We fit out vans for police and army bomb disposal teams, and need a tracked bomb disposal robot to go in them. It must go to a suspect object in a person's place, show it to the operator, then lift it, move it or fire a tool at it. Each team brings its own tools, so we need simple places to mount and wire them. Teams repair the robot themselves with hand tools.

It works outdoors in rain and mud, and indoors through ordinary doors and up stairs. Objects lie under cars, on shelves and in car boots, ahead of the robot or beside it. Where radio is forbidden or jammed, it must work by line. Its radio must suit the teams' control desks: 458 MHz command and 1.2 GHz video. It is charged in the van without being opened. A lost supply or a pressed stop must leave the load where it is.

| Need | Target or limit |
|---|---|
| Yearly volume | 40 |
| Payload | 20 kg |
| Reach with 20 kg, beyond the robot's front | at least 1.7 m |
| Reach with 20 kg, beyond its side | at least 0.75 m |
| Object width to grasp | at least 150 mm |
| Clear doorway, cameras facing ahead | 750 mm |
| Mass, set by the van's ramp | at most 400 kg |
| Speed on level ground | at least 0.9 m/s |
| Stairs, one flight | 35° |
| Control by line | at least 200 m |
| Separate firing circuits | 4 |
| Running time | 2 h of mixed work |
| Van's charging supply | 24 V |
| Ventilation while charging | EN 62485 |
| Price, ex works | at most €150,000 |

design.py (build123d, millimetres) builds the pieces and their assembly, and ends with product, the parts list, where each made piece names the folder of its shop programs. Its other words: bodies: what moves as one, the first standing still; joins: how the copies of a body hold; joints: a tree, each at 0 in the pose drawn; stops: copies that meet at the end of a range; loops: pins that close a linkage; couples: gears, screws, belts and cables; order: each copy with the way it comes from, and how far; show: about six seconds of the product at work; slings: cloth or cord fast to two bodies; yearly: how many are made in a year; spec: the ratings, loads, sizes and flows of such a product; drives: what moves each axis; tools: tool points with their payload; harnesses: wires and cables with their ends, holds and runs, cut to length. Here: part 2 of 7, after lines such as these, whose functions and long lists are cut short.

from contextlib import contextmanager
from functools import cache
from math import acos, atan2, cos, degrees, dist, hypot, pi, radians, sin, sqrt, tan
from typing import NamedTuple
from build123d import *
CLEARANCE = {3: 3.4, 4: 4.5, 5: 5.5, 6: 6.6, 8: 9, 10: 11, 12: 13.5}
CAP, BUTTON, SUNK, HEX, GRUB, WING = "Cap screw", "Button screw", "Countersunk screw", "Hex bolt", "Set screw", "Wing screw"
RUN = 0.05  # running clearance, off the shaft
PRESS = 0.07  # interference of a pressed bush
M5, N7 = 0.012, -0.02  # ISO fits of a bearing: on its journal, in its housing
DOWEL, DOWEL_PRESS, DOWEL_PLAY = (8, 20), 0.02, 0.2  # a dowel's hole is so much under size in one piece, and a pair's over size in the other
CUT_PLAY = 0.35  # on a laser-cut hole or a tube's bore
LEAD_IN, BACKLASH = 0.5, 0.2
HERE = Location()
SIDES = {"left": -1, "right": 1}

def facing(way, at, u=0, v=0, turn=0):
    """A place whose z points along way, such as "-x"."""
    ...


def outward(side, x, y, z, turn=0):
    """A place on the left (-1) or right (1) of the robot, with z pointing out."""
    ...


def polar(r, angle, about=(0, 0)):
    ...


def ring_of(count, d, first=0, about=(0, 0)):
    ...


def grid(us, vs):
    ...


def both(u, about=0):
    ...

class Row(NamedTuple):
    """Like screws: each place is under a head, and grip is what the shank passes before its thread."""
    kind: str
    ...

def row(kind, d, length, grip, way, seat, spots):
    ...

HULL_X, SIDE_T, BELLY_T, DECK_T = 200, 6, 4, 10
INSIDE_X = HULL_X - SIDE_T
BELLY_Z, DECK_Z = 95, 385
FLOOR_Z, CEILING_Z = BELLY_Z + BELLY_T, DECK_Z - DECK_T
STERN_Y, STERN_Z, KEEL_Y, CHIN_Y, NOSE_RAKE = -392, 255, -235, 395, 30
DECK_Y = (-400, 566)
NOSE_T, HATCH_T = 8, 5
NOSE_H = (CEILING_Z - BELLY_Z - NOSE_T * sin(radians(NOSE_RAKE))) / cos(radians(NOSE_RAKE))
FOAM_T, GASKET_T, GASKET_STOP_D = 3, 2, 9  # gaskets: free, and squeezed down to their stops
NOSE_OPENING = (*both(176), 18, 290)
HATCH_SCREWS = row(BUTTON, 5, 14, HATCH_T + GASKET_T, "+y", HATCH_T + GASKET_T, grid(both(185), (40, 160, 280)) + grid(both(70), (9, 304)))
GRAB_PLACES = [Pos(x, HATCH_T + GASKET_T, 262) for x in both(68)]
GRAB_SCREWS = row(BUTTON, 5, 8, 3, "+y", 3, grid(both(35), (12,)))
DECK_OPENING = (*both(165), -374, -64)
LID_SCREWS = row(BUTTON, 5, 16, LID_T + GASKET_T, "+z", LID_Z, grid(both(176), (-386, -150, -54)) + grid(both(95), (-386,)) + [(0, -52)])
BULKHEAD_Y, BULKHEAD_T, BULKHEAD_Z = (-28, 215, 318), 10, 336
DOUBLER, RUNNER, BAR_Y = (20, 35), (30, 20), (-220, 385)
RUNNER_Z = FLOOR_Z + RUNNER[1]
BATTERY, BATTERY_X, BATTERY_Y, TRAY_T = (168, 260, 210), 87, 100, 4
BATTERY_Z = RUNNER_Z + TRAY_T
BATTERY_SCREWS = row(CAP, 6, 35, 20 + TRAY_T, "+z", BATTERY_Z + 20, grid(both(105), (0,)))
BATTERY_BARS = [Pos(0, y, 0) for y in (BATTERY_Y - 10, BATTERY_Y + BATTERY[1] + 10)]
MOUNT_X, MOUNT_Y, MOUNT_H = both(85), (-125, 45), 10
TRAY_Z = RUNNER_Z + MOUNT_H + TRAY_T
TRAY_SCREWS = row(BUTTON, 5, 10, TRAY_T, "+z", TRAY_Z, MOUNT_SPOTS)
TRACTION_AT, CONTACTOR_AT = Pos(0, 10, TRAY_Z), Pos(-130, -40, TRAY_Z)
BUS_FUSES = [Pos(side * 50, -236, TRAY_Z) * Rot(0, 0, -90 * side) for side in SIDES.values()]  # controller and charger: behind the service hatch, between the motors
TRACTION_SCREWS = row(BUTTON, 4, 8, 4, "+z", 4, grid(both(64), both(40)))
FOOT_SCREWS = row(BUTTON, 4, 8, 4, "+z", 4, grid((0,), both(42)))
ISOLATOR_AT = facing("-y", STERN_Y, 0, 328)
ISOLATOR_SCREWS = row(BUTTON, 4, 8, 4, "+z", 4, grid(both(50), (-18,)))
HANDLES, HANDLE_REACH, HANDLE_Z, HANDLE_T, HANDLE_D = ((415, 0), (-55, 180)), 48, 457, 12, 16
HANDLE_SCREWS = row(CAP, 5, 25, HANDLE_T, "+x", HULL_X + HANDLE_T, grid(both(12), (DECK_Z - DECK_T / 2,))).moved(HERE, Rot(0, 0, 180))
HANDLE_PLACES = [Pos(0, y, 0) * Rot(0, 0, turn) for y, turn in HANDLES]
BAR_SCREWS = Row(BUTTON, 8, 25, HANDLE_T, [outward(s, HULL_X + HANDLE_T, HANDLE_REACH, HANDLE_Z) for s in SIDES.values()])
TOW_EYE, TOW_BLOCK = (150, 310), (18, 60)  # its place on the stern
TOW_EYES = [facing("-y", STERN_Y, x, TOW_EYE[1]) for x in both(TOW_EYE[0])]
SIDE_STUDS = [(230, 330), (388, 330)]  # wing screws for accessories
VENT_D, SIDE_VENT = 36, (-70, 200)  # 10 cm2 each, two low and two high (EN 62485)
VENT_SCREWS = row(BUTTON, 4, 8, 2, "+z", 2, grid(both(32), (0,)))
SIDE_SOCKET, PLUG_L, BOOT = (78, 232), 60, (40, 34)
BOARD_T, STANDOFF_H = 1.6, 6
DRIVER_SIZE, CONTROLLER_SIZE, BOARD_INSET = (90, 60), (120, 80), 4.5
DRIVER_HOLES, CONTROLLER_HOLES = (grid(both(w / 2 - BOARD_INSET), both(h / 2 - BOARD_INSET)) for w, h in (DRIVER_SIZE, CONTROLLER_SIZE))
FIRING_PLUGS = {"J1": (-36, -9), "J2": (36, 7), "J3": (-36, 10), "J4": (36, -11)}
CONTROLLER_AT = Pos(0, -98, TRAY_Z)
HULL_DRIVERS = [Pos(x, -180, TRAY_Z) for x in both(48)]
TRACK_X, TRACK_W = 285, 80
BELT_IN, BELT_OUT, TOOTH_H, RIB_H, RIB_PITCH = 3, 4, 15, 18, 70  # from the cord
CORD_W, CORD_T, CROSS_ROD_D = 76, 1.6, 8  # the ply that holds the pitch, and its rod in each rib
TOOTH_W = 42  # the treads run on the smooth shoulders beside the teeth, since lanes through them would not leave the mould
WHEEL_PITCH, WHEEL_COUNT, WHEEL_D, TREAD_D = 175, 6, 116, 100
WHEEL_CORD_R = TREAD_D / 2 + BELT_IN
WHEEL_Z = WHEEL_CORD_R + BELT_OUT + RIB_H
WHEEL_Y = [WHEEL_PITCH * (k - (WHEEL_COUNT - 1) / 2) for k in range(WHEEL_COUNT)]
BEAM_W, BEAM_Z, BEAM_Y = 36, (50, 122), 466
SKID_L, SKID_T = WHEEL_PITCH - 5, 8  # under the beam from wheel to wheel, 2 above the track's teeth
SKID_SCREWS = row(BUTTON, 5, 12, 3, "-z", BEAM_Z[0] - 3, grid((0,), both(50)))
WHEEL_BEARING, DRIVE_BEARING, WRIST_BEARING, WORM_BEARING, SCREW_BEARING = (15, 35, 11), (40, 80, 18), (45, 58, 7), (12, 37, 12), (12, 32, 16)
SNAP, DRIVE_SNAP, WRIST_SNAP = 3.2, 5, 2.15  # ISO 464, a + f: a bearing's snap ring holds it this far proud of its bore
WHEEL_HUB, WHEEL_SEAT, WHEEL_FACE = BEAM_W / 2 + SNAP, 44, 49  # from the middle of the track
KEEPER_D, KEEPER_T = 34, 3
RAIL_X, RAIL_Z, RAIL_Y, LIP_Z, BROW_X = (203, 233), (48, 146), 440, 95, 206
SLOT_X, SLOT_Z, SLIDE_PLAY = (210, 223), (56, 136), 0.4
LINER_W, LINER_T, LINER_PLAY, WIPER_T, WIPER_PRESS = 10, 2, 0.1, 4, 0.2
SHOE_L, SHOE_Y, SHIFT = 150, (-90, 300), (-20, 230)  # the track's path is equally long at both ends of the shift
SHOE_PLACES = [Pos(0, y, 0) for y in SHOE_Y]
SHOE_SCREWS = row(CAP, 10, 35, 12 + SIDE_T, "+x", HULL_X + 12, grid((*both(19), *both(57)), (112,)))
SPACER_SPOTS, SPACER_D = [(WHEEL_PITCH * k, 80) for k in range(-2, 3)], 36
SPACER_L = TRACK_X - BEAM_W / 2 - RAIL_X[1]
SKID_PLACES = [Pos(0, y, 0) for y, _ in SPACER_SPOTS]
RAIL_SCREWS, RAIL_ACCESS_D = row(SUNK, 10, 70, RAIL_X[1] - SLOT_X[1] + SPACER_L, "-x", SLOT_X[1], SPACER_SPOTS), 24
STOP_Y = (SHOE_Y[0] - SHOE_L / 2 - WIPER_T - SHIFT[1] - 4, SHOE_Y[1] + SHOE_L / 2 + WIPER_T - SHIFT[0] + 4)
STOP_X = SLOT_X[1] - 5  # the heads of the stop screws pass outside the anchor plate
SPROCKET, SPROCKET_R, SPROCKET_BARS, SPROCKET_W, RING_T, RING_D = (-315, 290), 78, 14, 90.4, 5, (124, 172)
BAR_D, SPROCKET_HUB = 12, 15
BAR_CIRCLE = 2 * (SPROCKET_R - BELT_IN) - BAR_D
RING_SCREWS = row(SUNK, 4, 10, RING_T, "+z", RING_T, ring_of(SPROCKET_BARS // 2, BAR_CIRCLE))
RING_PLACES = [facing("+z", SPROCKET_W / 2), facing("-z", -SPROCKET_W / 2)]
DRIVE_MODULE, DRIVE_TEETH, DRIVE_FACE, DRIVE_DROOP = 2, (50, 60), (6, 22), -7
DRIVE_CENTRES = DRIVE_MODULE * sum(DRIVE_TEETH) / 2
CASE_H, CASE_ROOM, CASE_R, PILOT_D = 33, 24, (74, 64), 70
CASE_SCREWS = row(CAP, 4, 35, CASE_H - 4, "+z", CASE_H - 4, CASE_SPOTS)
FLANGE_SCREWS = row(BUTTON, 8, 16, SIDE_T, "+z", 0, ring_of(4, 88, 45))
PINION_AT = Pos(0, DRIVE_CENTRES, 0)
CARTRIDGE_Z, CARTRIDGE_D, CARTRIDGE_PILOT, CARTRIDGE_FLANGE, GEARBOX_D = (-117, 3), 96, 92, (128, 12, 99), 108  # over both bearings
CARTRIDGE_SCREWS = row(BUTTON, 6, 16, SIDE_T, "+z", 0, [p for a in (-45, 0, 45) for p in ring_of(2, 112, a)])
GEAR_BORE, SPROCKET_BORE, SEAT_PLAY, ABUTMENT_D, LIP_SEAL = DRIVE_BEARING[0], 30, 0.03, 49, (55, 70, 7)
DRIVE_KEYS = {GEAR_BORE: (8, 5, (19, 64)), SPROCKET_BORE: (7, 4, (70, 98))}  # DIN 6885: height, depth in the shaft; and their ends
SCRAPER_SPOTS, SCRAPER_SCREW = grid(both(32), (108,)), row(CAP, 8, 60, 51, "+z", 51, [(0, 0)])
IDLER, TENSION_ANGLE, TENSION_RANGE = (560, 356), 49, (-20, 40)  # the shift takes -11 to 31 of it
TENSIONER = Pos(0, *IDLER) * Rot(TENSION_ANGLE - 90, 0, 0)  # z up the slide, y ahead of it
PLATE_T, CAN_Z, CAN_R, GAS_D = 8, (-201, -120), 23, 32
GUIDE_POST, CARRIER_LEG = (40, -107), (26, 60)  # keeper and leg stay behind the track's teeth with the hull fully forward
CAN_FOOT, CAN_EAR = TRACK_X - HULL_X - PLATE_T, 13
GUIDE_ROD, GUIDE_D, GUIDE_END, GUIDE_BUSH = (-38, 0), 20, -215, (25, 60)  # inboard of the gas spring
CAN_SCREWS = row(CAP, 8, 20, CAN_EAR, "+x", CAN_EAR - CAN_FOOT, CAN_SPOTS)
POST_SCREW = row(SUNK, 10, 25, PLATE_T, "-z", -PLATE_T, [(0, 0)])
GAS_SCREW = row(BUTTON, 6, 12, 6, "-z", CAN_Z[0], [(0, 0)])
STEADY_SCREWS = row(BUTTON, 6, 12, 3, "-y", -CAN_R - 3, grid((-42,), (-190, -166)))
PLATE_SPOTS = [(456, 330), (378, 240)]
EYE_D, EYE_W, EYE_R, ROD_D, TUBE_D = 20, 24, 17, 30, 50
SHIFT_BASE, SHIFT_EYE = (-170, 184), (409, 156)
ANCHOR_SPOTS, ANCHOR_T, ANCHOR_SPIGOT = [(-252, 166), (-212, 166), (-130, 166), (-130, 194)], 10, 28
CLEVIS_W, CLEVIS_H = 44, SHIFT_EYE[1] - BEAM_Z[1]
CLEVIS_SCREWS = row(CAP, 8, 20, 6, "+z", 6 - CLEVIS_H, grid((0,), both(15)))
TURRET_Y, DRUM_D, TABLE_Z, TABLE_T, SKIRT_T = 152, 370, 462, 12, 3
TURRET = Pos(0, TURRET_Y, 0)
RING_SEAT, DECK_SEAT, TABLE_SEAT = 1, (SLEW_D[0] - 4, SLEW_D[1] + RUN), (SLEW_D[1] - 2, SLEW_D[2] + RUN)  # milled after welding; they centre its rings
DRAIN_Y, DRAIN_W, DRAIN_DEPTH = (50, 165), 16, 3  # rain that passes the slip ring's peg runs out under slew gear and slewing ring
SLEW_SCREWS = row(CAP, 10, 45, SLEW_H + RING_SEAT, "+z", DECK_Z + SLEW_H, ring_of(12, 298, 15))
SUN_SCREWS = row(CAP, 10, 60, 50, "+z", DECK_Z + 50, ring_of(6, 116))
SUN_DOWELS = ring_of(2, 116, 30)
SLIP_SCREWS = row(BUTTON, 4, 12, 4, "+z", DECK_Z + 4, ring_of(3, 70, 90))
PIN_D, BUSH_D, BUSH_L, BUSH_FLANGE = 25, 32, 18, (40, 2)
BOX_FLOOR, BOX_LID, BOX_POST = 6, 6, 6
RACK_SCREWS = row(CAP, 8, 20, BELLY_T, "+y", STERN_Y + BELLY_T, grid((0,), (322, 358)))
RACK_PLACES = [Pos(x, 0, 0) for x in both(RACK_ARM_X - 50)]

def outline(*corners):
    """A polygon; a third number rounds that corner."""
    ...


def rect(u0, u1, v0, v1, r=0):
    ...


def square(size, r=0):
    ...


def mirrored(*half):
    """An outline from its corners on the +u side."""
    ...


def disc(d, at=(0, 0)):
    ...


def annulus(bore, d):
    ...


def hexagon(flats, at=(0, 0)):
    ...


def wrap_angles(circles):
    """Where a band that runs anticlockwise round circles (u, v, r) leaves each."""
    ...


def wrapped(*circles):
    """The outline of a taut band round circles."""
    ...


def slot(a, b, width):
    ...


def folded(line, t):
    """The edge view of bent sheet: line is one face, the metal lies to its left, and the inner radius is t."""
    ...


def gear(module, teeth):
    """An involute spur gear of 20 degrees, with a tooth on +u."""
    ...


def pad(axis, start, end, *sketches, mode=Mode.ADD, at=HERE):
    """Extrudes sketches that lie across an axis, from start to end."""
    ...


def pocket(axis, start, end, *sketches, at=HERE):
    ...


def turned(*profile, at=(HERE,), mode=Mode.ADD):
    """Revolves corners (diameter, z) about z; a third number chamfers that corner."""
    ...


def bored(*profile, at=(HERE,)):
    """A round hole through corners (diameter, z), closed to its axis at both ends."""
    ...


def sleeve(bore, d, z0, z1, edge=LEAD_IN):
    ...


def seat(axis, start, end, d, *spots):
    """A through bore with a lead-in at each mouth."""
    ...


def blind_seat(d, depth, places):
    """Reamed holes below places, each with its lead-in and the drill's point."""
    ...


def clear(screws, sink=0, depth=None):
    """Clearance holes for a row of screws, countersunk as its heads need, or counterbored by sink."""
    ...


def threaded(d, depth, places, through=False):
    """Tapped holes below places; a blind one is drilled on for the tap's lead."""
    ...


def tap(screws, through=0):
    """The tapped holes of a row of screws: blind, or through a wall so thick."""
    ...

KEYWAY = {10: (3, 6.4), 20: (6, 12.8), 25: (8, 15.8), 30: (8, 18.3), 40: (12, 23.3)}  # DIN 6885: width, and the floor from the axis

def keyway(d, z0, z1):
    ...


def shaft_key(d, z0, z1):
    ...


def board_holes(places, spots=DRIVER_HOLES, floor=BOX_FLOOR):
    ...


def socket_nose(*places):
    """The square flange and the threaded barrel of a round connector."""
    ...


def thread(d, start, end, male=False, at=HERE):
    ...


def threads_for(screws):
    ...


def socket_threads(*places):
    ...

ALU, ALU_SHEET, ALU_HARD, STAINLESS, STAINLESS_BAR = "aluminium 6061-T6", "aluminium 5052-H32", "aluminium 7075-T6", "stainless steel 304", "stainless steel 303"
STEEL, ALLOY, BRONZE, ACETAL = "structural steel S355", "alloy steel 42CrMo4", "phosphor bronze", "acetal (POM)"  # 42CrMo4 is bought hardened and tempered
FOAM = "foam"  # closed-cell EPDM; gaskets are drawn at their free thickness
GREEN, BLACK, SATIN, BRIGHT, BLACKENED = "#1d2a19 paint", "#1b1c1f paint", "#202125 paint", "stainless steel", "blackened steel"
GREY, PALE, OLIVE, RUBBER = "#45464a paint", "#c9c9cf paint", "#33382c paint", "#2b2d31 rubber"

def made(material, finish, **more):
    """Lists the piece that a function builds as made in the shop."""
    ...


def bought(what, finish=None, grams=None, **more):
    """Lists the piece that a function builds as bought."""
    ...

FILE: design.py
def inner_ring(size):
    """A bearing's outer face lies on z = 0."""
    bore, outside, width = size
    with BuildPart() as part:
        sleeve(bore, bore + 0.32 * (outside - bore), -width, 0, 0.3)
    return part.part


def outer_ring(size, snap=SNAP, ring=1.12, over=4.6):
    bore, outside, width = size
    with BuildPart() as part:
        sleeve(bore + 0.32 * (outside - bore) + 0.1, outside, -width, 0, 0.3)
        pocket("z", -0.4, 0, disc(outside - 0.3 * (outside - bore)))
        pocket("z", -width, 0.4 - width, disc(outside - 0.3 * (outside - bore)))
        if snap:
            turned((outside - 1, -snap), (outside + over, -snap), (outside + over, ring - snap), (outside - 1, ring - snap))
    return part.part


@bought("ball bearing 6202-2RS NR, 15x35x11 with snap ring", "steel", 14)
def make_wheel_bearing_inner():
    return inner_ring(WHEEL_BEARING)


@bought("ball bearing 6202-2RS NR, 15x35x11 with snap ring", "steel", 32)
def make_wheel_bearing_outer():
    return outer_ring(WHEEL_BEARING)


@bought("ball bearing 6208-2RS NR, 40x80x18 with snap ring", "steel", 120)
def make_drive_bearing_inner():
    return inner_ring(DRIVE_BEARING)


@bought("ball bearing 6208-2RS NR, 40x80x18 with snap ring", "steel", 250)
def make_drive_bearing_outer():
    return outer_ring(DRIVE_BEARING, DRIVE_SNAP, 1.7, 6.6)


@bought("ball bearing 6809-2RS NR, 45x58x7 with snap ring", "steel", 15)
def make_wrist_bearing_inner():
    return inner_ring(WRIST_BEARING)


@bought("ball bearing 6809-2RS NR, 45x58x7 with snap ring", "steel", 25)
def make_wrist_bearing_outer():
    return outer_ring(WRIST_BEARING, WRIST_SNAP, 0.85)


@bought("angular contact ball bearing 7301 B-2RS, 12x37x12", "steel", 18)
def make_worm_bearing_inner():
    return inner_ring(WORM_BEARING)


@bought("angular contact ball bearing 7301 B-2RS, 12x37x12", "steel", 42)
def make_worm_bearing_outer():
    return outer_ring(WORM_BEARING, snap=0)


@bought("double-row angular ball bearing 3201-2RS, 12x32x16", "steel", 18)
def make_screw_bearing_inner():
    return inner_ring(SCREW_BEARING)


@bought("double-row angular ball bearing 3201-2RS, 12x32x16", "steel", 40)
def make_screw_bearing_outer():
    return outer_ring(SCREW_BEARING, snap=0)


@bought("round 6-pin panel socket, MIL-DTL-5015 size 14, M20x1.5 with O-ring, 13 A", OLIVE, 25, threads=[thread(20, 0, -8, True), *socket_threads(HERE)])
def make_socket():
    with BuildPart() as part:
        turned((0, -10), (17, -10), (17, -8), (20, -8), (20, 0), (0, 0))
        socket_nose(HERE)
    return part.part


def coupling_ring():
    turned((22, 4), (28, 4, 1), (28, 11), (26, 12), (26, 14), (28, 15), (28, 22, 1), (0, 22), (0, 13), (22, 13))


@bought("round 6-pin plug, MIL-DTL-5015 size 14, straight boot, 13 A", "#25282a plastic", 45, threads=[thread(22, 4, 13)])
def make_plug():
    with BuildPart() as part:
        coupling_ring()
        turned((0, 22), (20, 22), (20, 28), (23, 29), (23, 40), (14, 52), (12, PLUG_L), (0, PLUG_L))
    return part.part


@bought("round 6-pin plug, MIL-DTL-5015 size 14, right-angle boot, 13 A", "#25282a plastic", 50, threads=[thread(22, 4, 13)])
def make_angled_plug():
    with BuildPart() as part:
        coupling_ring()
        turned((0, 22), (22, 22), (22, 46, 4), (0, 46))
        turned((0, 0), (18, 0), (18, 22), (13, 32), (12, BOOT[0]), (0, BOOT[0]), at=[facing("+x", 0, 0, BOOT[1])])
    return part.part


@bought("hexagon standoff M3x6, male-female", "brass", 1, threads=[thread(3, 0, -5, True), thread(3, STANDOFF_H, 0.6)])
def make_standoff():
    with BuildPart() as part:
        pad("z", 0, STANDOFF_H, hexagon(5.5))
        pad("z", -5, 0, disc(3))
        pocket("z", 0.6, STANDOFF_H, disc(3))
    return part.part


@bought("spacer 9x5.3x2, stainless", BRIGHT, 0.7)
def make_gasket_stop():
    with BuildPart() as part:
        turned((5.3, 0), (GASKET_STOP_D, 0), (GASKET_STOP_D, GASKET_T), (5.3, GASKET_T))
    return part.part


def grommet(hole, length, bore):
    """A plug that is pushed into its hole round the cable; its thin lip is left out"""
    plug = round(hole + 0.12 * (hole - bore), 1)
    with BuildPart() as part:
        turned((bore, -length), (plug, -length, 1), (plug, 0), (hole + 4, 0), (hole + 4, 2, 0.8), (bore, 2, 0.8))
    return part.part


@bought("split sealing grommet for a 24 mm hole and a 7.6 mm cable, EPDM", "black rubber", 4, material="rubber EPDM")
def make_large_grommet():
    """Its hole squeezes it onto the cable's jacket."""
    return grommet(24, BOX_FLOOR, 7.6)


@bought("split grommet for a 12 mm hole, EPDM", "black rubber", 1.5, material="rubber EPDM")
def make_small_grommet():
    return grommet(12, 11, 8)


def dowel(d, length):
    with BuildPart() as part:
        turned((0, 0), (d, 0, 0.6), (d, length, 0.6), (0, length))
    return part.part


def dowel_holes(places, pressed=False):
    """Holes below places, for half a dowel."""
    blind_seat(DOWEL[0] + (-DOWEL_PRESS if pressed else DOWEL_PLAY), DOWEL[1] / 2 + 2, places)


@bought("hardened dowel pin ISO 8734, 8 m6 x 20", "steel", 8)
def make_dowel():
    return dowel(*DOWEL)


@made(STAINLESS, BRIGHT)
def make_keeper():
    """The washer on the ends of axles and pins."""
    with BuildPart() as part:
        with BuildSketch():
            Circle(KEEPER_D / 2)
            Circle(CLEARANCE[8] / 2, mode=Mode.SUBTRACT)
        extrude(amount=KEEPER_T)
    return part.part


def keeper_holes(*places):
    threaded(8, 16, places)


def pin(d, length):
    """A pin with a keeper at each end."""
    with BuildPart() as part:
        turned((0, -length / 2), (d - RUN, -length / 2, 1), (d - RUN, length / 2, 1), (0, length / 2))
        keeper_holes(facing("+z", length / 2), facing("-z", -length / 2))
    return part.part


@made(BRONZE, "bronze")
def make_pivot_bush():
    bore = PIN_D + 0.03  # pressing closes it to size
    with BuildPart() as part:
        turned((bore, -BUSH_L, LEAD_IN), (BUSH_D + PRESS, -BUSH_L, LEAD_IN), (BUSH_D + PRESS, 0), (BUSH_FLANGE[0], 0), (*BUSH_FLANGE, 0.3), (bore, BUSH_FLANGE[1], LEAD_IN))
    return part.part


def bare_board(size, holes, pegs=()):
    with BuildPart() as part:
        with BuildSketch():
            Rectangle(*size)
            with Locations(*holes):
                Circle(1.6, mode=Mode.SUBTRACT)
            for peg in pegs:
                with Locations(peg):
                    Circle(1.5, mode=Mode.SUBTRACT)
        extrude(amount=BOARD_T)
    return part.part


@made("FR4", "green")
def make_driver_board():
    return bare_board(DRIVER_SIZE, DRIVER_HOLES)


@made("FR4", "green")
def make_firing_board():
    peg = 4.32  # Micro-Fit 43045: the lying header's peg stands ahead of its pins
    return bare_board(DRIVER_SIZE, DRIVER_HOLES, [(u + (peg if u > 0 else -peg), v) for u, v in FIRING_PLUGS.values()])


@made("FR4", "green")
def make_controller_board():
    return bare_board(CONTROLLER_SIZE, CONTROLLER_HOLES)


# ---------------------------------------------------------------- hull

DRIVES_AT = {name: outward(s, HULL_X, *SPROCKET, DRIVE_DROOP) for name, s in SIDES.items()}
CHIN_BACK = CHIN_Y - NOSE_T * cos(radians(NOSE_RAKE))
BELLY_LINE = [(STERN_Y, CEILING_Z), (STERN_Y, STERN_Z), (KEEL_Y, BELLY_Z), (CHIN_BACK, BELLY_Z)]


@made(ALU_SHEET, GREEN)
def make_hull_side():
    brow = CHIN_Y + (CEILING_Z - BELLY_Z) * tan(radians(NOSE_RAKE))
    drive = DRIVES_AT["right"]
    with BuildPart() as part:
        pad("x", INSIDE_X, HULL_X, outline((STERN_Y, CEILING_Z), (STERN_Y, STERN_Z, 8), (KEEL_Y, BELLY_Z, 8), (CHIN_Y, BELLY_Z), (brow, CEILING_Z)))
        pocket("z", -SIDE_T, 0, disc(CARTRIDGE_PILOT + CUT_PLAY), disc(PILOT_D + CUT_PLAY, (0, DRIVE_CENTRES)), at=drive)
        clear(CARTRIDGE_SCREWS.moved(drive))
        clear(FLANGE_SCREWS.moved(drive * PINION_AT))
        tap(CASE_SCREWS.moved(drive), SIDE_T)
        clear(SHOE_SCREWS.moved(*SHOE_PLACES))
        pocket("x", INSIDE_X, HULL_X, *[disc(CLEARANCE[10], p) for p in PLATE_SPOTS], *[disc(CLEARANCE[8], p) for p in ANCHOR_SPOTS])
        threaded(20, SIDE_T, [outward(1, HULL_X, *SIDE_SOCKET)], through=True)
        threaded(6, SIDE_T, [outward(1, HULL_X, *p) for p in SIDE_STUDS], through=True)
        pocket("x", INSIDE_X, HULL_X, disc(VENT_D, SIDE_VENT))
        tap(VENT_SCREWS.moved(outward(1, HULL_X, *SIDE_VENT)), SIDE_T)
    return part.part


@made(ALU_SHEET, GREEN)
def make_belly():
    with BuildPart() as part:
        pad("x", *both(INSIDE_X), folded(BELLY_LINE, BELLY_T))
        pocket("z", -BELLY_T, 0, disc(48), at=ISOLATOR_AT)
        tap(ISOLATOR_SCREWS.moved(ISOLATOR_AT), BELLY_T)
        clear(RACK_SCREWS.moved(*RACK_PLACES))
        bored((CLEARANCE[12], 0), (CLEARANCE[12], -BELLY_T), at=TOW_EYES)
    return part.part


@made(ALU_SHEET, GREEN)
def make_deck():
    with BuildPart() as part:
        pad("z", CEILING_Z, DECK_Z, rect(*both(HULL_X), *DECK_Y, 5))
        pocket("z", CEILING_Z, DECK_Z, rect(*DECK_OPENING, 6), disc(36, (0, TURRET_Y)), *[TURRET * disc(DOWEL[0] - DOWEL_PRESS, p) for p in SUN_DOWELS])
        pocket("z", DECK_Z - RING_SEAT, DECK_Z, annulus(*DECK_SEAT), at=TURRET)
        pocket("z", DECK_Z - DRAIN_DEPTH, DECK_Z, slot(*[(0, y) for y in DRAIN_Y], DRAIN_W), at=TURRET)
        for screws in (SLEW_SCREWS, SUN_SCREWS, SLIP_SCREWS):
            tap(screws.moved(TURRET), DECK_T)
        tap(LID_SCREWS, DECK_T)
        tap(HANDLE_SCREWS.moved(*HANDLE_PLACES))
    return part.part


@made(ALU_SHEET, GREEN)
def make_bulkhead():
    """A cross beam under the turret"""
    with BuildPart() as part:
        pad("y", *both(BULKHEAD_T / 2), mirrored((176, BULKHEAD_Z, 8), (186, 322), (INSIDE_X, 322), (INSIDE_X, CEILING_Z)))
        pocket("y", *both(BULKHEAD_T / 2), slot((-20, 355), (20, 355), 18))
    return part.part


@made(ALU, GREEN)
def make_doubler():
    """Takes the screws of the slide shoes"""
    with BuildPart() as part:
        pad("y", *BAR_Y, rect(INSIDE_X - DOUBLER[0], INSIDE_X, FLOOR_Z, FLOOR_Z + DOUBLER[1]))
        tap(SHOE_SCREWS.moved(*SHOE_PLACES), DOUBLER[0])
    return part.part


@made(ALU, GREEN)
def make_runner():
    """A floor beam from doubler to doubler, drilled for either tray"""
    with BuildPart() as part:
        pad("x", *both(INSIDE_X - DOUBLER[0]), rect(*both(RUNNER[0] / 2), FLOOR_Z, RUNNER_Z))
        tap(BATTERY_SCREWS, RUNNER[1])
        threaded(5, RUNNER[1], [Pos(x, 0, RUNNER_Z) for x in MOUNT_X], through=True)
    return part.part


@made(ALU, GREEN)
def make_eye_block():
    """Welded into the corner of stern and side, behind a towing eye"""
    with BuildPart() as part:
        pad("x", -22, INSIDE_X - TOW_EYE[0], rect(*both(TOW_BLOCK[1] / 2), -BELLY_T - TOW_BLOCK[0], -BELLY_T))
        threaded(12, TOW_BLOCK[0], [Pos(0, 0, -BELLY_T)], through=True)
    return part.part


@bought("eye bolt DIN 580 M12, 340 kg", BLACKENED, 180, threads=[thread(12, 0, -20.5, True)])
def make_towing_eye():
    with BuildPart() as part:
        with Locations(facing("+x", 0, 0, 26)):
            Torus(21, 6)
        pocket("z", -5, 0, square(60))
        turned((0, -20.5), (12, -20.5, 1), (12, 0), (30, 0), (30, 5), (20, 10), (0, 10))
    return part.part


@bought("wing screw DIN 316 M6x16, stainless", BRIGHT, 11, threads=[thread(6, 0, -16, True)])
def make_wing_screw():
    with BuildPart() as part:
        turned((0, -16), (6, -16, LEAD_IN), (6, 0), (12, 0), (10, 7), (0, 7))
        pad("y", *both(1.2), mirrored((4, 1), (16, 7, 3), (16, 16, 4), (8, 16, 3), (3, 6)))
    return part.part


@made(ALU_SHEET, GREEN)
def make_nose_frame():
    with BuildPart() as part:
        pad("y", -NOSE_T, 0, rect(*both(INSIDE_X), 0, NOSE_H))
        pocket("y", -NOSE_T, 0, rect(*NOSE_OPENING, 4))
        tap(HATCH_SCREWS, NOSE_T)
    return part.part


@made(FOAM, "black rubber")
def make_nose_gasket():
    with BuildPart() as part:
        pad("y", 0, FOAM_T, rect(*both(INSIDE_X + 2), 1, NOSE_H - 2, 6))
        pocket("y", 0, FOAM_T, rect(*NOSE_OPENING, 4))
        bored((GASKET_STOP_D, 0), (GASKET_STOP_D, -HATCH_SCREWS.grip), at=HATCH_SCREWS.places)
    return part.part


@made(ALU_SHEET, GREEN)
def make_nose_hatch():
    with BuildPart() as part:
        pad("y", GASKET_T, GASKET_T + HATCH_T, rect(*both(INSIDE_X + 2), 2, NOSE_H - 2, 6))
        clear(HATCH_SCREWS)
        tap(GRAB_SCREWS.moved(*GRAB_PLACES), HATCH_T)
    return part.part


@bought("chest handle 110 mm, stainless", BRIGHT, 160)
def make_chest_handle():
    with BuildPart() as part:
        with BuildLine(Plane.XZ.offset(-9)) as bail:
            FilletPolyline((-30, -8), (-54, -8), (-54, -75), (54, -75), (54, -8), (30, -8), radius=12)
        with BuildSketch(Plane(bail.line @ 0, z_dir=bail.line % 0)):
            Circle(4)
        sweep(path=bail.line)
        pad("y", 0, 3, rect(*both(48), -55, 24, 8))
        pad("x", *both(36), outline((2, -16), (15, -16, 5), (15, 0, 5), (2, 0)))
        clear(GRAB_SCREWS)
    return part.part


@made(ALU, SATIN)
def make_handle_arm():
    foot = DECK_Z - DECK_T / 2
    with BuildPart() as part:
        pad("x", HULL_X, HULL_X + HANDLE_T, wrapped((-12, foot, 11), (12, foot, 11), (HANDLE_REACH, HANDLE_Z, 14)))
        clear(HANDLE_SCREWS)
        clear(BAR_SCREWS)
    return part.part


@made(ALU, SATIN)
def make_handle_bar():
    with BuildPart() as part:
        Cylinder(HANDLE_D / 2, 2 * HULL_X)
        keeper_holes(facing("+z", HULL_X), facing("-z", -HULL_X))
    return part.part


# ---------------------------------------------------------------- supply

@made(ALU_SHEET, "aluminium")
def make_battery_tray():
    with BuildPart() as part:
        pad("z", RUNNER_Z, BATTERY_Z, rect(*both(171), BATTERY_Y - 20, BATTERY_Y + BATTERY[1] + 20, 6))
        clear(BATTERY_SCREWS.moved(*BATTERY_BARS))
    return part.part


@made(ALU, "aluminium")
def make_battery_bar():
    with BuildPart() as part:
        pad("x", *both(165), rect(*both(10), BATTERY_Z, BATTERY_Z + 20))
        clear(BATTERY_SCREWS)
    return part.part


BATTERY_POLES = [facing("+y", BATTERY[1] + 4, x, 175) for x in both(45)]


LUG_T = 2  # a ring terminal on its stud


def studs(d, places):
    """Terminal studs, each on its collar."""
    turned((0, -4), (2.4 * d, -4), (2.4 * d, 0), (d, 0), (d, 10, LEAD_IN), (0, 10), at=places)


@bought("sealed lead-acid battery 12 V 75 Ah, front terminals M6 and handle", "dark grey plastic", 26000, threads=[thread(6, 0, 10, True, pole) for pole in BATTERY_POLES])
def make_battery():
    width, length, height = BATTERY
    with BuildPart() as part:
        pad("z", 0, height, rect(*both(width / 2), 0, length, 6))
        studs(6, BATTERY_POLES)
        pad("z", 80, 96, mirrored((55, length - 1), (55, length + 38, 12)))
        pocket("z", 80, 96, rect(*both(45), length, length + 28))
    return part.part


@bought("knurled thumb screw M6x35, head 18, with locking patch", BRIGHT, 30, threads=[thread(6, 0, -35, True)])
def make_thumb_screw():
    """Frees the front battery bar without a tool."""
    with BuildPart() as part:
        turned((0, -35), (6, -35, LEAD_IN), (6, 0), (12, 0), (12, 12), (18, 12), (18, 22, 1), (0, 22))
    return part.part


@bought("self-adhesive foam pad 150x130x4.5, EPDM", "black rubber", 15, material=FOAM)
def make_battery_pad():
    """Two bulkheads squeeze it, and so hold the battery down."""
    with BuildPart() as part:
        pad("z", BATTERY[2], BATTERY[2] + 4.5, rect(*both(75), 100, 230, 4))
    return part.part


@bought("rubber mount 16x10, M5 male-female", "black rubber", 8, threads=[thread(5, 0, -10, True), thread(5, MOUNT_H, 3)])
def make_tray_mount():
    with BuildPart() as part:
        turned((0, -10), (5, -10), (5, 0), (16, 0), (16, MOUNT_H), (5, MOUNT_H), (5, 3), (0, 3))
    return part.part


@made(ALU_SHEET, "aluminium")
def make_controller_tray():
    with BuildPart() as part:
        pad("z", TRAY_Z - TRAY_T, TRAY_Z, rect(*both(160), -252, 74, 8))
        clear(TRAY_SCREWS)
        tap(TRACTION_SCREWS.moved(TRACTION_AT), TRAY_T)
        tap(FOOT_SCREWS.moved(CONTACTOR_AT, *BUS_FUSES), TRAY_T)
        board_holes(HULL_DRIVERS, floor=TRAY_T)
        board_holes([CONTROLLER_AT], CONTROLLER_HOLES, TRAY_T)
    return part.part


TRACTION_POLES = [Pos(x, y, 32) for x in both(44) for y in (-32, 0, 32)]
CONTACTOR_POLES = [Pos(0, y, 48) for y in both(18)]
FUSE_POLES, MAIN_FUSE_POLE = [Pos(0, y, 22) for y in both(15)], Pos(0, 36, 24)
ISOLATOR_POLES = [facing("-z", -36, x) for x in both(13)]


@bought("two-channel DC traction controller 24 V 2 x 60 A, 120 A peak, CAN", "aluminium", 650)
def make_traction_controller():
    with BuildPart() as part:
        pad("z", 0, 4, rect(*both(70), *both(50), 4))
        pad("z", 4, 28, rect(*both(57), *both(48), 4))
        studs(6, TRACTION_POLES)
        clear(TRACTION_SCREWS)
    return part.part


def footed_block(width, height, poles):
    with BuildPart() as part:
        pad("z", 0, 4, rect(*both(12), *both(49), 4))
        pad("z", 0, height, rect(*both(width / 2), *both(35), 4))
        studs(6, poles)
        clear(FOOT_SCREWS)
    return part.part


@bought("contactor 150 A, coil 24 V 7 W", "black plastic", 400)
def make_contactor():
    return footed_block(44, 44, CONTACTOR_POLES)

@bought("terminal fuse 100 A on its bar, with captive nut M6", "black plastic", 90, threads=[thread(6, 10, 0)])
def make_fuse():
    """It sits on the battery's plus pole, behind the nose hatch."""
    with BuildPart() as part:
        pad("z", 0, 4, rect(*both(11), -11, 48, 4))
        pad("z", 4, 10, hexagon(10))
        pad("z", 4, 20, rect(*both(11), 25, 47, 4))
        studs(6, [MAIN_FUSE_POLE])
        pocket("z", 0, 10, disc(6))
    return part.part


@bought("blade fuse 20 A in its holder", "black plastic", 70)
def make_bus_fuse():
    return footed_block(26, 18, FUSE_POLES)


@bought("battery isolator switch 24 V 200 A, with panel seal", "dark grey plastic", 220)
def make_isolator():
    with BuildPart() as part:
        pad("z", 0, 4, rect(*both(58), *both(27), 4))
        pad("z", -32, 0, disc(46))
        pad("z", 3, 14, disc(30))
        pad("z", 14, 32, slot((-22, 0), (22, 0), 14))
        studs(6, ISOLATOR_POLES)
        clear(ISOLATOR_SCREWS)
    return part.part


# ---------------------------------------------------------------- track drive; z = 0 is the outside of the hull

TRACTION_MOTOR = "geared DC motor 50 N m, right-angle 19:1, 24 V 900 W 3000 rpm, with spring brake 10 N m"
HUB_END, SHAFT_END = both(SPROCKET_HUB, TRACK_X - HULL_X)


@bought(TRACTION_MOTOR, "dark grey paint", 12000, threads=threads_for(FLANGE_SCREWS))
def make_traction_gearmotor():
    with BuildPart() as part:
        turned((0, -125), (GEARBOX_D, -125, 6), (GEARBOX_D, -SIDE_T), (PILOT_D - RUN, -SIDE_T), (PILOT_D - RUN, -1, LEAD_IN), (0, -1))
        turned((0, 0), (84, 0), (84, 60), (102, 60), (102, 195, 3), (88, 195), (88, 232, 4), (0, 232), at=[facing("+y", 0, 0, -72)])
        pocket("z", -40, 0, disc(32.1))
        tap(FLANGE_SCREWS)
    return part.part


@bought(TRACTION_MOTOR, "steel", 500, threads=[thread(8, DRIVE_FACE[1] - 0.5, DRIVE_FACE[1] - 16.5)])
def make_traction_output():
    end = DRIVE_FACE[1] - 0.5
    with BuildPart() as part:
        turned((0, -39.9), (32, -39.9), (32, DRIVE_FACE[0]), (25, DRIVE_FACE[0]), (25, end, LEAD_IN), (0, end))
        shaft_key(25, DRIVE_FACE[0], end - 1)
        keeper_holes(Pos(0, 0, end))
    return part.part


@made(ALLOY, BLACKENED)
def make_drive_pinion():
    with BuildPart() as part:
        pad("z", *DRIVE_FACE, gear(DRIVE_MODULE, DRIVE_TEETH[0]))
        seat("z", *DRIVE_FACE, 25, (0, 0))
        keyway(25, *DRIVE_FACE)
    return part.part


@made(ALLOY, BLACKENED)
def make_drive_gear():
    """Its long hub carries the lip seal, and spaces the sprocket from the outer bearing."""
    with BuildPart() as part:
        pad("z", *DRIVE_FACE, gear(DRIVE_MODULE, DRIVE_TEETH[1]))
        pad("z", CARTRIDGE_Z[1], DRIVE_FACE[0], disc(ABUTMENT_D))
        turned((0, DRIVE_FACE[1]), (LIP_SEAL[0], DRIVE_FACE[1]), (LIP_SEAL[0], HUB_END, 1), (0, HUB_END))
        seat("z", CARTRIDGE_Z[1], HUB_END, GEAR_BORE, (0, 0))
        keyway(GEAR_BORE, CARTRIDGE_Z[1], HUB_END)
    return part.part


# With the hull right back the track pulls the sprocket with 5.9 kN, and with 7.6 kN at the drive's peak. The outer bearing takes 1.89 times that,
# 11.1 and 14.4 kN, of its static rating of 19 kN; the shaft bends with 86 and 110 MPa there, and with 80 MPa at most where the keyseat begins.
@made(ALLOY, BLACKENED)
def make_drive_shaft():
    """Its head lies inboard and its one step at the sprocket, where it hardly bends."""
    (head, bearing_end), step, end = CARTRIDGE_Z, HUB_END - 3, SHAFT_END - 0.5
    journal, gear_seat, sprocket_seat = GEAR_BORE + M5, GEAR_BORE - SEAT_PLAY, SPROCKET_BORE - SEAT_PLAY
    with BuildPart() as part:
        turned((0, head - 5), (ABUTMENT_D, head - 5, 1), (ABUTMENT_D, head), (journal, head), (journal, bearing_end), (gear_seat, bearing_end + 1),
               (gear_seat, step, 1), (sprocket_seat, step), (sprocket_seat, end, 1), (0, end))
        fillet(part.edges().filter_by(GeomType.CIRCLE).filter_by_position(Axis.Z, *both(0.1, step)).sort_by(SortBy.RADIUS)[0], 2)
        for d, (_, depth, _) in DRIVE_KEYS.items():
            pocket("x", d / 2 - depth, d / 2, key_outline(d))
        keeper_holes(facing("+z", end))
    return part.part


def key_outline(d):
    width, (start, end) = KEYWAY[d][0], DRIVE_KEYS[d][2]
    return slot((0, start + width / 2), (0, end - width / 2), width)


def parallel_key(d):
    height, depth, _ = DRIVE_KEYS[d]
    with BuildPart() as part:
        pad("x", d / 2 - depth, d / 2 - depth + height, key_outline(d))
    return part.part


@bought("parallel key DIN 6885 A 12x8x45", "steel", 32)
def make_drive_key():
    return parallel_key(GEAR_BORE)


@bought("parallel key DIN 6885 A 8x7x28", "steel", 12)
def make_sprocket_key():
    return parallel_key(SPROCKET_BORE)


@made(ALU, "aluminium")
def make_bearing_cartridge():
    """The flats on its flange clear the gearmotor and the towing eye's block."""
    back, front = CARTRIDGE_Z[0] + DRIVE_SNAP, CARTRIDGE_Z[1] - DRIVE_SNAP
    bore, pilot, (d, t, flats) = DRIVE_BEARING[1] + N7, CARTRIDGE_PILOT - RUN, CARTRIDGE_FLANGE
    with BuildPart() as part:
        turned((bore, back, LEAD_IN), (CARTRIDGE_D, back, 1), (CARTRIDGE_D, -SIDE_T - t), (d, -SIDE_T - t, 1), (d, -SIDE_T), (pilot, -SIDE_T), (pilot, front, LEAD_IN), (bore, front, LEAD_IN))
        pocket("z", -SIDE_T - t, -SIDE_T, *[Rot(0, 0, a) * rect(*both(d / 2), flats / 2, d / 2) for a in (0, 180)])
        tap(CARTRIDGE_SCREWS, t)
    return part.part


@made(STAINLESS_BAR, BRIGHT)
def make_bearing_spacer():
    """The keeper clamps both inner rings through it, so that its pull passes no ball"""
    with BuildPart() as part:
        sleeve(DRIVE_BEARING[0] + 0.3, ABUTMENT_D, CARTRIDGE_Z[0] + DRIVE_BEARING[2], CARTRIDGE_Z[1] - DRIVE_BEARING[2])
    return part.part


@made(ALU, SATIN)
def make_drive_case():
    (big, small), (hub, bore, width) = CASE_R, LIP_SEAL
    with BuildPart() as part:
        pad("z", 0, CASE_H, wrapped((0, 0, big), (0, DRIVE_CENTRES, small)))
        pocket("z", 0, CASE_ROOM, wrapped((0, 0, big - 10.5), (0, DRIVE_CENTRES, small - 10.5)))
        pocket("z", 0, CASE_H - 3, disc(40, (0, DRIVE_CENTRES)))
        bored((bore + 2 * LEAD_IN, CASE_H), (bore, CASE_H - LEAD_IN), (bore, CASE_H - width), (hub + 3, CASE_H - width), (hub + 3, 0))
        clear(CASE_SCREWS, 4)
        threaded(8, CASE_H - CASE_ROOM, [Pos(u, v, CASE_H) for u, v in SCRAPER_SPOTS], through=True)
    return part.part


@bought("lip seal 55x70x7 NBR", "black rubber", 20, material="rubber NBR")
def make_lip_seal():
    hub, bore, width = LIP_SEAL
    with BuildPart() as part:
        turned((bore - 4, 0), (bore + 0.25, 0, LEAD_IN), (bore + 0.25, width), (hub + 2, width), (hub, 3), (hub, 2), (hub + 2, 2), (hub + 4, 5), (bore - 4, 5))
    return part.part


@made(ALU, SATIN)
def make_sprocket_scraper():
    with BuildPart() as part:
        turned((9, 0), (30, 0), (30, 37), (70, 37, 1), (70, 67, 2), (15, 67), (15, SCRAPER_SCREW.grip), (9, SCRAPER_SCREW.grip))
    return part.part


@made(ALU_HARD, SATIN)
def make_sprocket():
    """A spoked web with fourteen bars that mesh with the track's teeth."""
    half, web, rim = SPROCKET_W / 2, 9, SPROCKET_R - BELT_IN - TOOTH_H - 1
    with BuildPart() as part:
        with BuildSketch() as star:
            Circle(rim)
            with PolarLocations(BAR_CIRCLE / 2 - 10, SPROCKET_BARS):
                SlotCenterToCenter(20, BAR_D)
            fillet([v for v in star.vertices() if abs(hypot(v.X, v.Y) - rim) < 0.01], 5.2)
        extrude(amount=half, both=True)
        for way in (1, -1):
            pocket("z", way * web, way * half, disc(BAR_CIRCLE - BAR_D + 1))
        pad("z", *both(SPROCKET_HUB), disc(48))
        window = outline((25, -9, 5.5), (47, -21, 5.5), (52, 0, 30), (47, 21, 5.5), (25, 9, 5.5))
        pocket("z", *both(web), *[Rot(0, 0, 30 + 60 * k) * window for k in range(6)])
        pocket("z", *both(SPROCKET_HUB), disc(SPROCKET_BORE))
        keyway(SPROCKET_BORE, *both(SPROCKET_HUB))
        tap(RING_SCREWS.moved(*RING_PLACES))
    return part.part


@made(ALU, SATIN)
def make_sprocket_ring():
    with BuildPart() as part:
        with BuildSketch():
            Circle(RING_D[1] / 2)
            Circle(RING_D[0] / 2, mode=Mode.SUBTRACT)
        extrude(amount=RING_T)
        clear(RING_SCREWS)
    return part.part


TRACK_WHEELS = [(*SPROCKET, SPROCKET_R), (WHEEL_Y[0], WHEEL_Z, WHEEL_CORD_R), (WHEEL_Y[-1], WHEEL_Z, WHEEL_CORD_R), (*IDLER, WHEEL_CORD_R)]
TRACK_START = wrap_angles(TRACK_WHEELS)[-1]  # a tooth stands where the track runs onto the sprocket


def track_stations():
    """Evenly spaced places on the track's cord, one for each tooth, with u pointing out of the loop."""
    leave, legs = wrap_angles(TRACK_WHEELS), []
    for k, (c, after) in enumerate(zip(TRACK_WHEELS, (*TRACK_WHEELS[1:], TRACK_WHEELS[0]))):
        arc = radians((leave[k] - leave[k - 1]) % 360) * c[2]
        legs.append((c, leave[k - 1], arc, arc + dist(polar(c[2], leave[k], c), polar(after[2], leave[k], after))))
    length = sum(leg[3] for leg in legs)
    step, run, places = length / (2 * round(length / RIB_PITCH)), 0, []
    for c, start, arc, whole in legs:
        while run < whole - 1e-6:
            places.append(Pos(*c[:2]) * Rot(0, 0, start + degrees(min(run, arc) / c[2])) * Pos(c[2], max(run - arc, 0)))
            run += step
        run -= whole
    return places


def track_outline(offset):
    """What the cord's path encloses, grown by offset."""
    return wrapped(*[(y, z, r + offset) for y, z, r in TRACK_WHEELS])


def track_band(inside, outside):
    return Face(track_outline(outside).outer_wire(), [track_outline(-inside).outer_wire()])


@bought("endless aramid rod belt 76 x 1.6 x 2666 with 38 spring steel cross rods 8 mm, dipped for rubber, breaks at 53 kN", "#b8a048 plastic", 1500, material="webbing")
def make_track_cord():
    """The rods bridge from tread to tread, and keep the band flat."""
    with BuildPart() as part:
        pad("z", *both(CORD_W / 2), track_band(CORD_T / 2, CORD_T / 2))
        pad("z", *both(CORD_W / 2), *[place * disc(CROSS_ROD_D, (CROSS_ROD_D / 2, 0)) for place in track_stations()[::2]])
    return part.part


@made("rubber NR", RUBBER)
def make_track():
    """Cured endless round its cord; the mould's fingers, which hold the cord by its edges, leave small pits."""
    tooth = outline((0, -10.5), (0, 10.5), (-BELT_IN - TOOTH_H, 5, 6), (-BELT_IN - TOOTH_H, -5, 6))
    rib = outline((0, -15), (BELT_OUT + RIB_H, -8, 6), (BELT_OUT + RIB_H, 8, 6), (0, 15))
    stations, edge = track_stations(), TRACK_W / 2
    with BuildPart() as part:
        pad("z", -edge, edge, track_band(BELT_IN, BELT_OUT).fuse(*[place * rib for place in stations[::2]]).face())
        pad("z", *both(TOOTH_W / 2), *[place * tooth for place in stations])
        add(make_track_cord(), mode=Mode.SUBTRACT)
        for way in (1, -1):
            pocket("z", way * (CORD_W / 2 - 2), way * edge, *[place * disc(3) for place in stations[::4]])
    return part.part


# ---------------------------------------------------------------- wheel beams

@made(ACETAL, "#3d3f47 plastic")
def make_road_wheel():
    """The tread runs on the track's shoulder, and the flange guides its edge."""
    flange, back = TRACK_W / 2 + 1, TOOTH_W / 2 + 2
    with BuildPart() as part:
        turned((15, WHEEL_HUB, LEAD_IN), (21, WHEEL_HUB), (21, back), (TREAD_D, back, 1), (TREAD_D, flange), (WHEEL_D, flange, 2),
               (WHEEL_D, WHEEL_FACE, 2), (KEEPER_D + 1, WHEEL_FACE, LEAD_IN), (KEEPER_D + 1, WHEEL_SEAT), (15, WHEEL_SEAT))
        pocket("z", WHEEL_FACE - 0.6, WHEEL_FACE, *[disc(14, p) for p in ring_of(6, 76, 15)])
    return part.part


@made(STAINLESS_BAR, BRIGHT)
def make_wheel_axle():
    end, collar, journal = WHEEL_SEAT - 0.5, WHEEL_HUB - WHEEL_BEARING[2], WHEEL_BEARING[0] + M5
    with BuildPart() as part:
        turned((0, -end), (journal, -end, LEAD_IN), (journal, -collar), (19, -collar), (19, collar), (journal, collar), (journal, end, LEAD_IN), (0, end))
        keeper_holes(facing("+z", end), facing("-z", -end))
    return part.part


@made(ALU, SATIN)
def make_wheel_beam():
    low, high = BEAM_Z
    with BuildPart() as part:
        pad("x", *both(BEAM_W / 2), mirrored((BEAM_Y, low, 28), (BEAM_Y, WHEEL_Z + 8, 10), (BEAM_Y - 26, high, 10)))
        seat("x", *both(BEAM_W / 2), WHEEL_BEARING[1] + N7, *[(y, WHEEL_Z) for y in WHEEL_Y])
        threaded(10, BEAM_W, [facing("+x", BEAM_W / 2, *p) for p in SPACER_SPOTS], through=True)
        tap(CLEVIS_SCREWS.moved(Pos(0, *SHIFT_EYE)))
        tap(SKID_SCREWS.moved(*SKID_PLACES))
        dowel_holes([Pos(0, SHIFT_EYE[0], high)], pressed=True)
    return part.part


@made(ACETAL, "black plastic")
def make_wear_strip():
    """A kerb or stair nose presses the track's teeth onto it between two wheels."""
    with BuildPart() as part:
        pad("z", BEAM_Z[0] - SKID_T, BEAM_Z[0], rect(*both(BEAM_W / 2), *both(SKID_L / 2), 4))
        clear(SKID_SCREWS, SKID_T - SKID_SCREWS.grip)
    return part.part


# Track and weight lift a beam with 7.3 kN at most, 67 mm outboard of the slot's roof. The rail's brow and the foot of its lip, 79 mm apart, take that moment
# with 6.2 kN each. With the liners' friction of 0.12 and the track's 3.1 kN, the last of the shift asks 5.5 kN of the actuator's 6.
RAIL_SECTION = [(RAIL_X[0], RAIL_Z[0]), (RAIL_X[1], RAIL_Z[0]), (RAIL_X[1], RAIL_Z[1]), (BROW_X, RAIL_Z[1]), (BROW_X, SLOT_Z[1]),
                (SLOT_X[1], SLOT_Z[1]), (SLOT_X[1], SLOT_Z[0]), (SLOT_X[0], SLOT_Z[0]), (SLOT_X[0], LIP_Z), (RAIL_X[0], LIP_Z)]
LINER_ROOM, SHOE_BACK, SHOE_FOOT, SHOE_NECK = LINER_T + LINER_PLAY, SLOT_X[1] - SLIDE_PLAY, SLOT_Z[0] + SLIDE_PLAY, LIP_Z + 1
LINER_PLACES = [facing("+z", SLOT_Z[1] - LINER_ROOM, SHOE_BACK - LINER_W / 2), facing("+x", BROW_X - LINER_ROOM, 0, RAIL_Z[1] - LINER_W / 2),
                facing("-x", SLOT_X[0] + LINER_ROOM, 0, SHOE_FOOT + LINER_W / 2)]  # roof, brow, lip


def stop_screws(x, ys):
    return row(CAP, 8, 100, RAIL_Z[1] - SLOT_Z[0], "+z", RAIL_Z[1], grid((x,), ys))


@made("aluminium 6063-T6", SATIN)
def make_slide_rail():
    """Alike at both ends, so that it serves either side."""
    stops = stop_screws(STOP_X, STOP_Y)
    with BuildPart() as part:
        pad("y", *both(RAIL_Y), outline(*RAIL_SECTION))
        pocket("x", RAIL_X[0], SLOT_X[0], *[disc(RAIL_ACCESS_D, p) for p in SPACER_SPOTS])
        clear(RAIL_SCREWS)
        clear(stops)
        tap(stops, SLOT_Z[0] - RAIL_Z[0])
    return part.part


@made(ALU, SATIN)
def make_rail_spacer():
    with BuildPart() as part:
        sleeve(CLEARANCE[10], SPACER_D, 0, SPACER_L)
    return part.part


@made(ALU_HARD, "dark grey anodised aluminium")
def make_slide_shoe():
    """It hooks down behind the rail's lip, and touches the rail with its three liners only"""
    roof, brow, lip, hook = SLOT_Z[1] - LINER_ROOM, BROW_X - LINER_ROOM, SLOT_X[0] + LINER_ROOM, SLOT_X[0] + SLIDE_PLAY
    with BuildPart() as part:
        pad("y", *both(SHOE_L / 2), outline((HULL_X, SHOE_NECK), (hook, SHOE_NECK), (hook, SHOE_FOOT + LINER_W), (lip, SHOE_FOOT + LINER_W), (lip, SHOE_FOOT),
                                            (SHOE_BACK, SHOE_FOOT), (SHOE_BACK, roof), (brow, roof), (brow, RAIL_Z[1]), (HULL_X, RAIL_Z[1])))
        clear(SHOE_SCREWS, 12)
    return part.part


@bought("dry-running slide strip 150x10x2, PTFE on sintered bronze, 140 MPa", "bronze", 24)
def make_slide_liner():
    with BuildPart() as part:
        pad("z", 0, LINER_T, rect(*both(LINER_W / 2), *both(SHOE_L / 2)))
    return part.part


@made("rubber NBR", "black rubber")
def make_slide_wiper():
    """On each end of a shoe: it sweeps the liners' ways, and cushions the stop"""
    roof, brow, lip = SLOT_Z[1] + WIPER_PRESS, BROW_X + WIPER_PRESS, SLOT_X[0] - WIPER_PRESS
    with BuildPart() as part:
        pad("y", SHOE_L / 2, SHOE_L / 2 + WIPER_T,
            outline((HULL_X, SHOE_NECK), (lip, SHOE_NECK), (lip, SHOE_FOOT), (SHOE_BACK, SHOE_FOOT), (SHOE_BACK, roof), (brow, roof), (brow, RAIL_Z[1]), (HULL_X, RAIL_Z[1])))
    return part.part


@made(ALU_HARD, SATIN)
def make_shift_clevis():
    with BuildPart() as part:
        pad("x", *both(CLEVIS_W / 2), mirrored((26, -CLEVIS_H), (26, -18), (15, 17, 12)))
        pocket("z", 14 - CLEVIS_H, 20, rect(*both(EYE_W / 2 + 0.2), *both(30)))
        seat("x", *both(CLEVIS_W / 2), EYE_D, (0, 0))
        clear(CLEVIS_SCREWS, 9)
        pocket("z", -CLEVIS_H, 0, disc(DOWEL[0]))
    return part.part


@made(STAINLESS_BAR, BRIGHT)
def make_clevis_pin():
    return pin(EYE_D, CLEVIS_W - 0.4)


@made(STAINLESS, BRIGHT)
def make_anchor_plate():
    with BuildPart() as part:
        pad("x", *both(ANCHOR_T / 2), outline((-270, 149, 14), (-115, 149, 14), (-115, 208, 8), (-195, 208, 8), (-215, 186, 8), (-270, 186, 8)))
        pocket("x", *both(ANCHOR_T / 2), *[disc(CLEARANCE[8], p) for p in ANCHOR_SPOTS], disc(ANCHOR_SPIGOT + CUT_PLAY, SHIFT_BASE))
    return part.part


@made(STAINLESS, BRIGHT)
def make_anchor_post():
    """Welded into its plate from both sides."""
    foot, (shoulder, end) = 2 - ANCHOR_T, both(EYE_W / 2 + 0.2, TRACK_X - HULL_X - ANCHOR_T)
    with BuildPart() as part:
        turned((0, foot), (ANCHOR_SPIGOT, foot, 1), (ANCHOR_SPIGOT, 0), (40, 0, LEAD_IN), (40, shoulder, LEAD_IN), (EYE_D - RUN, shoulder), (EYE_D - RUN, end, LEAD_IN), (0, end))
        keeper_holes(Pos(0, 0, end))
    return part.part


# ---------------------------------------------------------------- linear actuators

def actuator_case(gearbox, tube_end, motor, motor_end):
    """Base eye, gear case, cover tube and the motor that lies beside it."""
    with BuildPart() as part:
        pad("x", *both(EYE_W / 2), mirrored((EYE_R, -EYE_R, EYE_R - 1), (EYE_R, gearbox[0] + 1)))
        pad("z", gearbox[0], gearbox[0] + 8, slot((0, 0), motor, 66))
        pad("z", gearbox[0] + 8, gearbox[1] - 8, slot((0, 0), motor, 64))
        pad("z", gearbox[1] - 8, gearbox[1], slot((0, 0), motor, 66))
        turned((0, gearbox[1]), (TUBE_D, gearbox[1]), (TUBE_D, tube_end - 12), (TUBE_D + 2, tube_end - 12), (TUBE_D + 2, tube_end, 3), (0, tube_end))
        turned((0, gearbox[1]), (60, gearbox[1]), (60, motor_end - 16), (62, motor_end - 16), (62, motor_end - 4, 3), (24, motor_end - 4), (22, motor_end), (0, motor_end), at=[Pos(*motor)])
        pad("z", gearbox[0] - 4, gearbox[0], *[hexagon(8, p) for p in ring_of(4, 48, 45, motor)])
        ties = [polar(32, degrees(atan2(motor[1], motor[0])) + a, (0.2 * motor[0], 0.2 * motor[1])) for a in both(90)]
        pad("z", *gearbox, *[disc(5, p) for p in ties])
        pad("z", gearbox[0] - 4, gearbox[0], *[hexagon(7, p) for p in ties])
        pocket("z", gearbox[1] - 10, tube_end, disc(ROD_D + 0.1))
        pocket("x", *both(EYE_W / 2), disc(EYE_D))
    return part.part


def actuator_rod(length, eye=EYE_D):
    with BuildPart() as part:
        turned((0, -length), (ROD_D, -length), (ROD_D, -30), (EYE_W - 1, -26), (EYE_W - 1, -10), (0, -10))
        pad("x", *both(EYE_W / 2), disc(2 * EYE_R + eye - EYE_D))
        pocket("x", *both(EYE_W / 2), disc(eye))
    return part.part


SHIFT_ACTUATOR = "ball screw linear actuator 24 V 150 W, 6 kN, 250 mm stroke, with brake, potentiometer and limit switches"
LIFT_ACTUATOR = "ball screw linear actuator 24 V 250 W, 10 kN at 17 mm/s, 320 mm stroke, with brake, potentiometer and limit switches"
ELBOW_ACTUATOR = "ball screw linear actuator 24 V 100 W, 7 kN, 210 mm stroke, with brake, potentiometer and limit switches"
SHIFT_MOTOR, ELBOW_MOTOR = ((0, -76), 228), ((0, 68), 190)  # beside the tube, and its end
LIFT_MOTOR = (50, 50), 235  # turned forward round the tube, so that it clears the cheek


@bought(SHIFT_ACTUATOR, "#111216 paint", 5200)
def make_shift_actuator():
    return actuator_case((33, 140), 530, *SHIFT_MOTOR)


@bought(SHIFT_ACTUATOR, BRIGHT, 1100)
def make_shift_rod():
    return actuator_rod(425)


@bought(LIFT_ACTUATOR, "#111216 paint", 5000)
def make_shoulder_actuator():
    return actuator_case((35, 90), 432, *LIFT_MOTOR)


@bought(LIFT_ACTUATOR, BRIGHT, 1000)
def make_shoulder_rod():
    return actuator_rod(380, PIN_D)


@bought(ELBOW_ACTUATOR, "#111216 paint", 3600)
def make_elbow_actuator():
    return actuator_case((20, 80), 308, *ELBOW_MOTOR)


@bought(ELBOW_ACTUATOR, BRIGHT, 700)
def make_elbow_rod():
    return actuator_rod(255)


# ---------------------------------------------------------------- track tensioner

# Charged to 3600 N as it stands, it keeps 2190 N in the track and 2000 at mid shift, more than the sprocket's peak pull of 1920 N,
# so the idler stands firm in reverse too. With the hull right back the tension is greatest, 3390 N.
GAS_SPRING = "gas spring cartridge 32 mm, 3600 N at 180 bar, 63 mm stroke, with side charging port"
GAS_TOP, STEM_Z = CAN_Z[0] + GAS_SCREW.grip + 93, (-80, -42)
STEM_D, BRIDGE_TOP, STEM_SPIGOT, CARRIER_BACK = 22, -60, (14, 14), -27
STEM_SCREW_AT = facing("-y", CARRIER_BACK, 0, STEM_Z[1] + STEM_SPIGOT[1] / 2)
STEM_SCREW = Row(GRUB, 6, 20, 0, [STEM_SCREW_AT * Pos(0, 0, -RUN / 2)])


def tensioner_plate(side):
    with BuildPart() as part:
        pad("x", *both(PLATE_T / 2), outline((345, 165, 5), (400, 165, 20), (470, 178, 10), (548, 242, 16), (525, 290, 20), (582, 362, 5), (452, 362, 10), (345, 242, 10)))
        pocket("x", *both(PLATE_T / 2), *[disc(CLEARANCE[10], p) for p in PLATE_SPOTS])
        clear(POST_SCREW.moved(TENSIONER * outward(side, PLATE_T / 2, *GUIDE_POST)))
        tap(CAN_SCREWS.moved(Pos(CAN_FOOT + PLATE_T / 2, 0, 0) * TENSIONER), PLATE_T)
    return part.part


@made(STAINLESS, BRIGHT)
def make_left_tensioner_plate():
    return tensioner_plate(-1)


@made(STAINLESS, BRIGHT)
def make_right_tensioner_plate():
    return tensioner_plate(1)


@made(STAINLESS, BRIGHT)
def make_tensioner_strap():
    with BuildPart() as part:
        pad("x", *both(PLATE_T / 2), outline((350, 222, 4), (364, 209, 4), (376, 212, 4), (493, 346, 4), (484, 356, 4), (450, 356, 4), (350, 242, 4)))
        pocket("x", *both(PLATE_T / 2), *[disc(CLEARANCE[10], p) for p in PLATE_SPOTS])
    return part.part


@made(ALU, SATIN)
def make_tensioner_housing():
    ear = CAN_EAR - CAN_FOOT
    with BuildPart() as part:
        pad("z", *CAN_Z, outline((-CAN_FOOT, -42), (ear, -42, 2), (ear, -CAN_R), (0, -CAN_R), (0, CAN_R), (ear, CAN_R), (ear, 42, 2), (-CAN_FOOT, 42)), disc(2 * CAN_R))
        bored((GAS_D + 1.2, CAN_Z[1]), (GAS_D + 0.2, CAN_Z[1] - LEAD_IN), (GAS_D + 0.2, CAN_Z[0] + GAS_SCREW.grip))
        seat("z", *CAN_Z, GUIDE_BUSH[0], GUIDE_ROD)
        pocket("x", GAS_D / 2 - 2, CAN_R, disc(10, (0, CAN_Z[0] + 13)))  # to the charging port
        clear(GAS_SCREW)
        clear(CAN_SCREWS)
        tap(STEADY_SCREWS, 2 * CAN_R)
    return part.part


@bought(GAS_SPRING, BRIGHT, 250, threads=threads_for(GAS_SCREW))
def make_gas_spring():
    with BuildPart() as part:
        turned((0, CAN_Z[0] + GAS_SCREW.grip), (GAS_D, CAN_Z[0] + GAS_SCREW.grip, 1), (GAS_D, GAS_TOP, 1), (16.1, GAS_TOP), (16.1, CAN_Z[0] + 20), (0, CAN_Z[0] + 20))
        tap(GAS_SCREW)
    return part.part
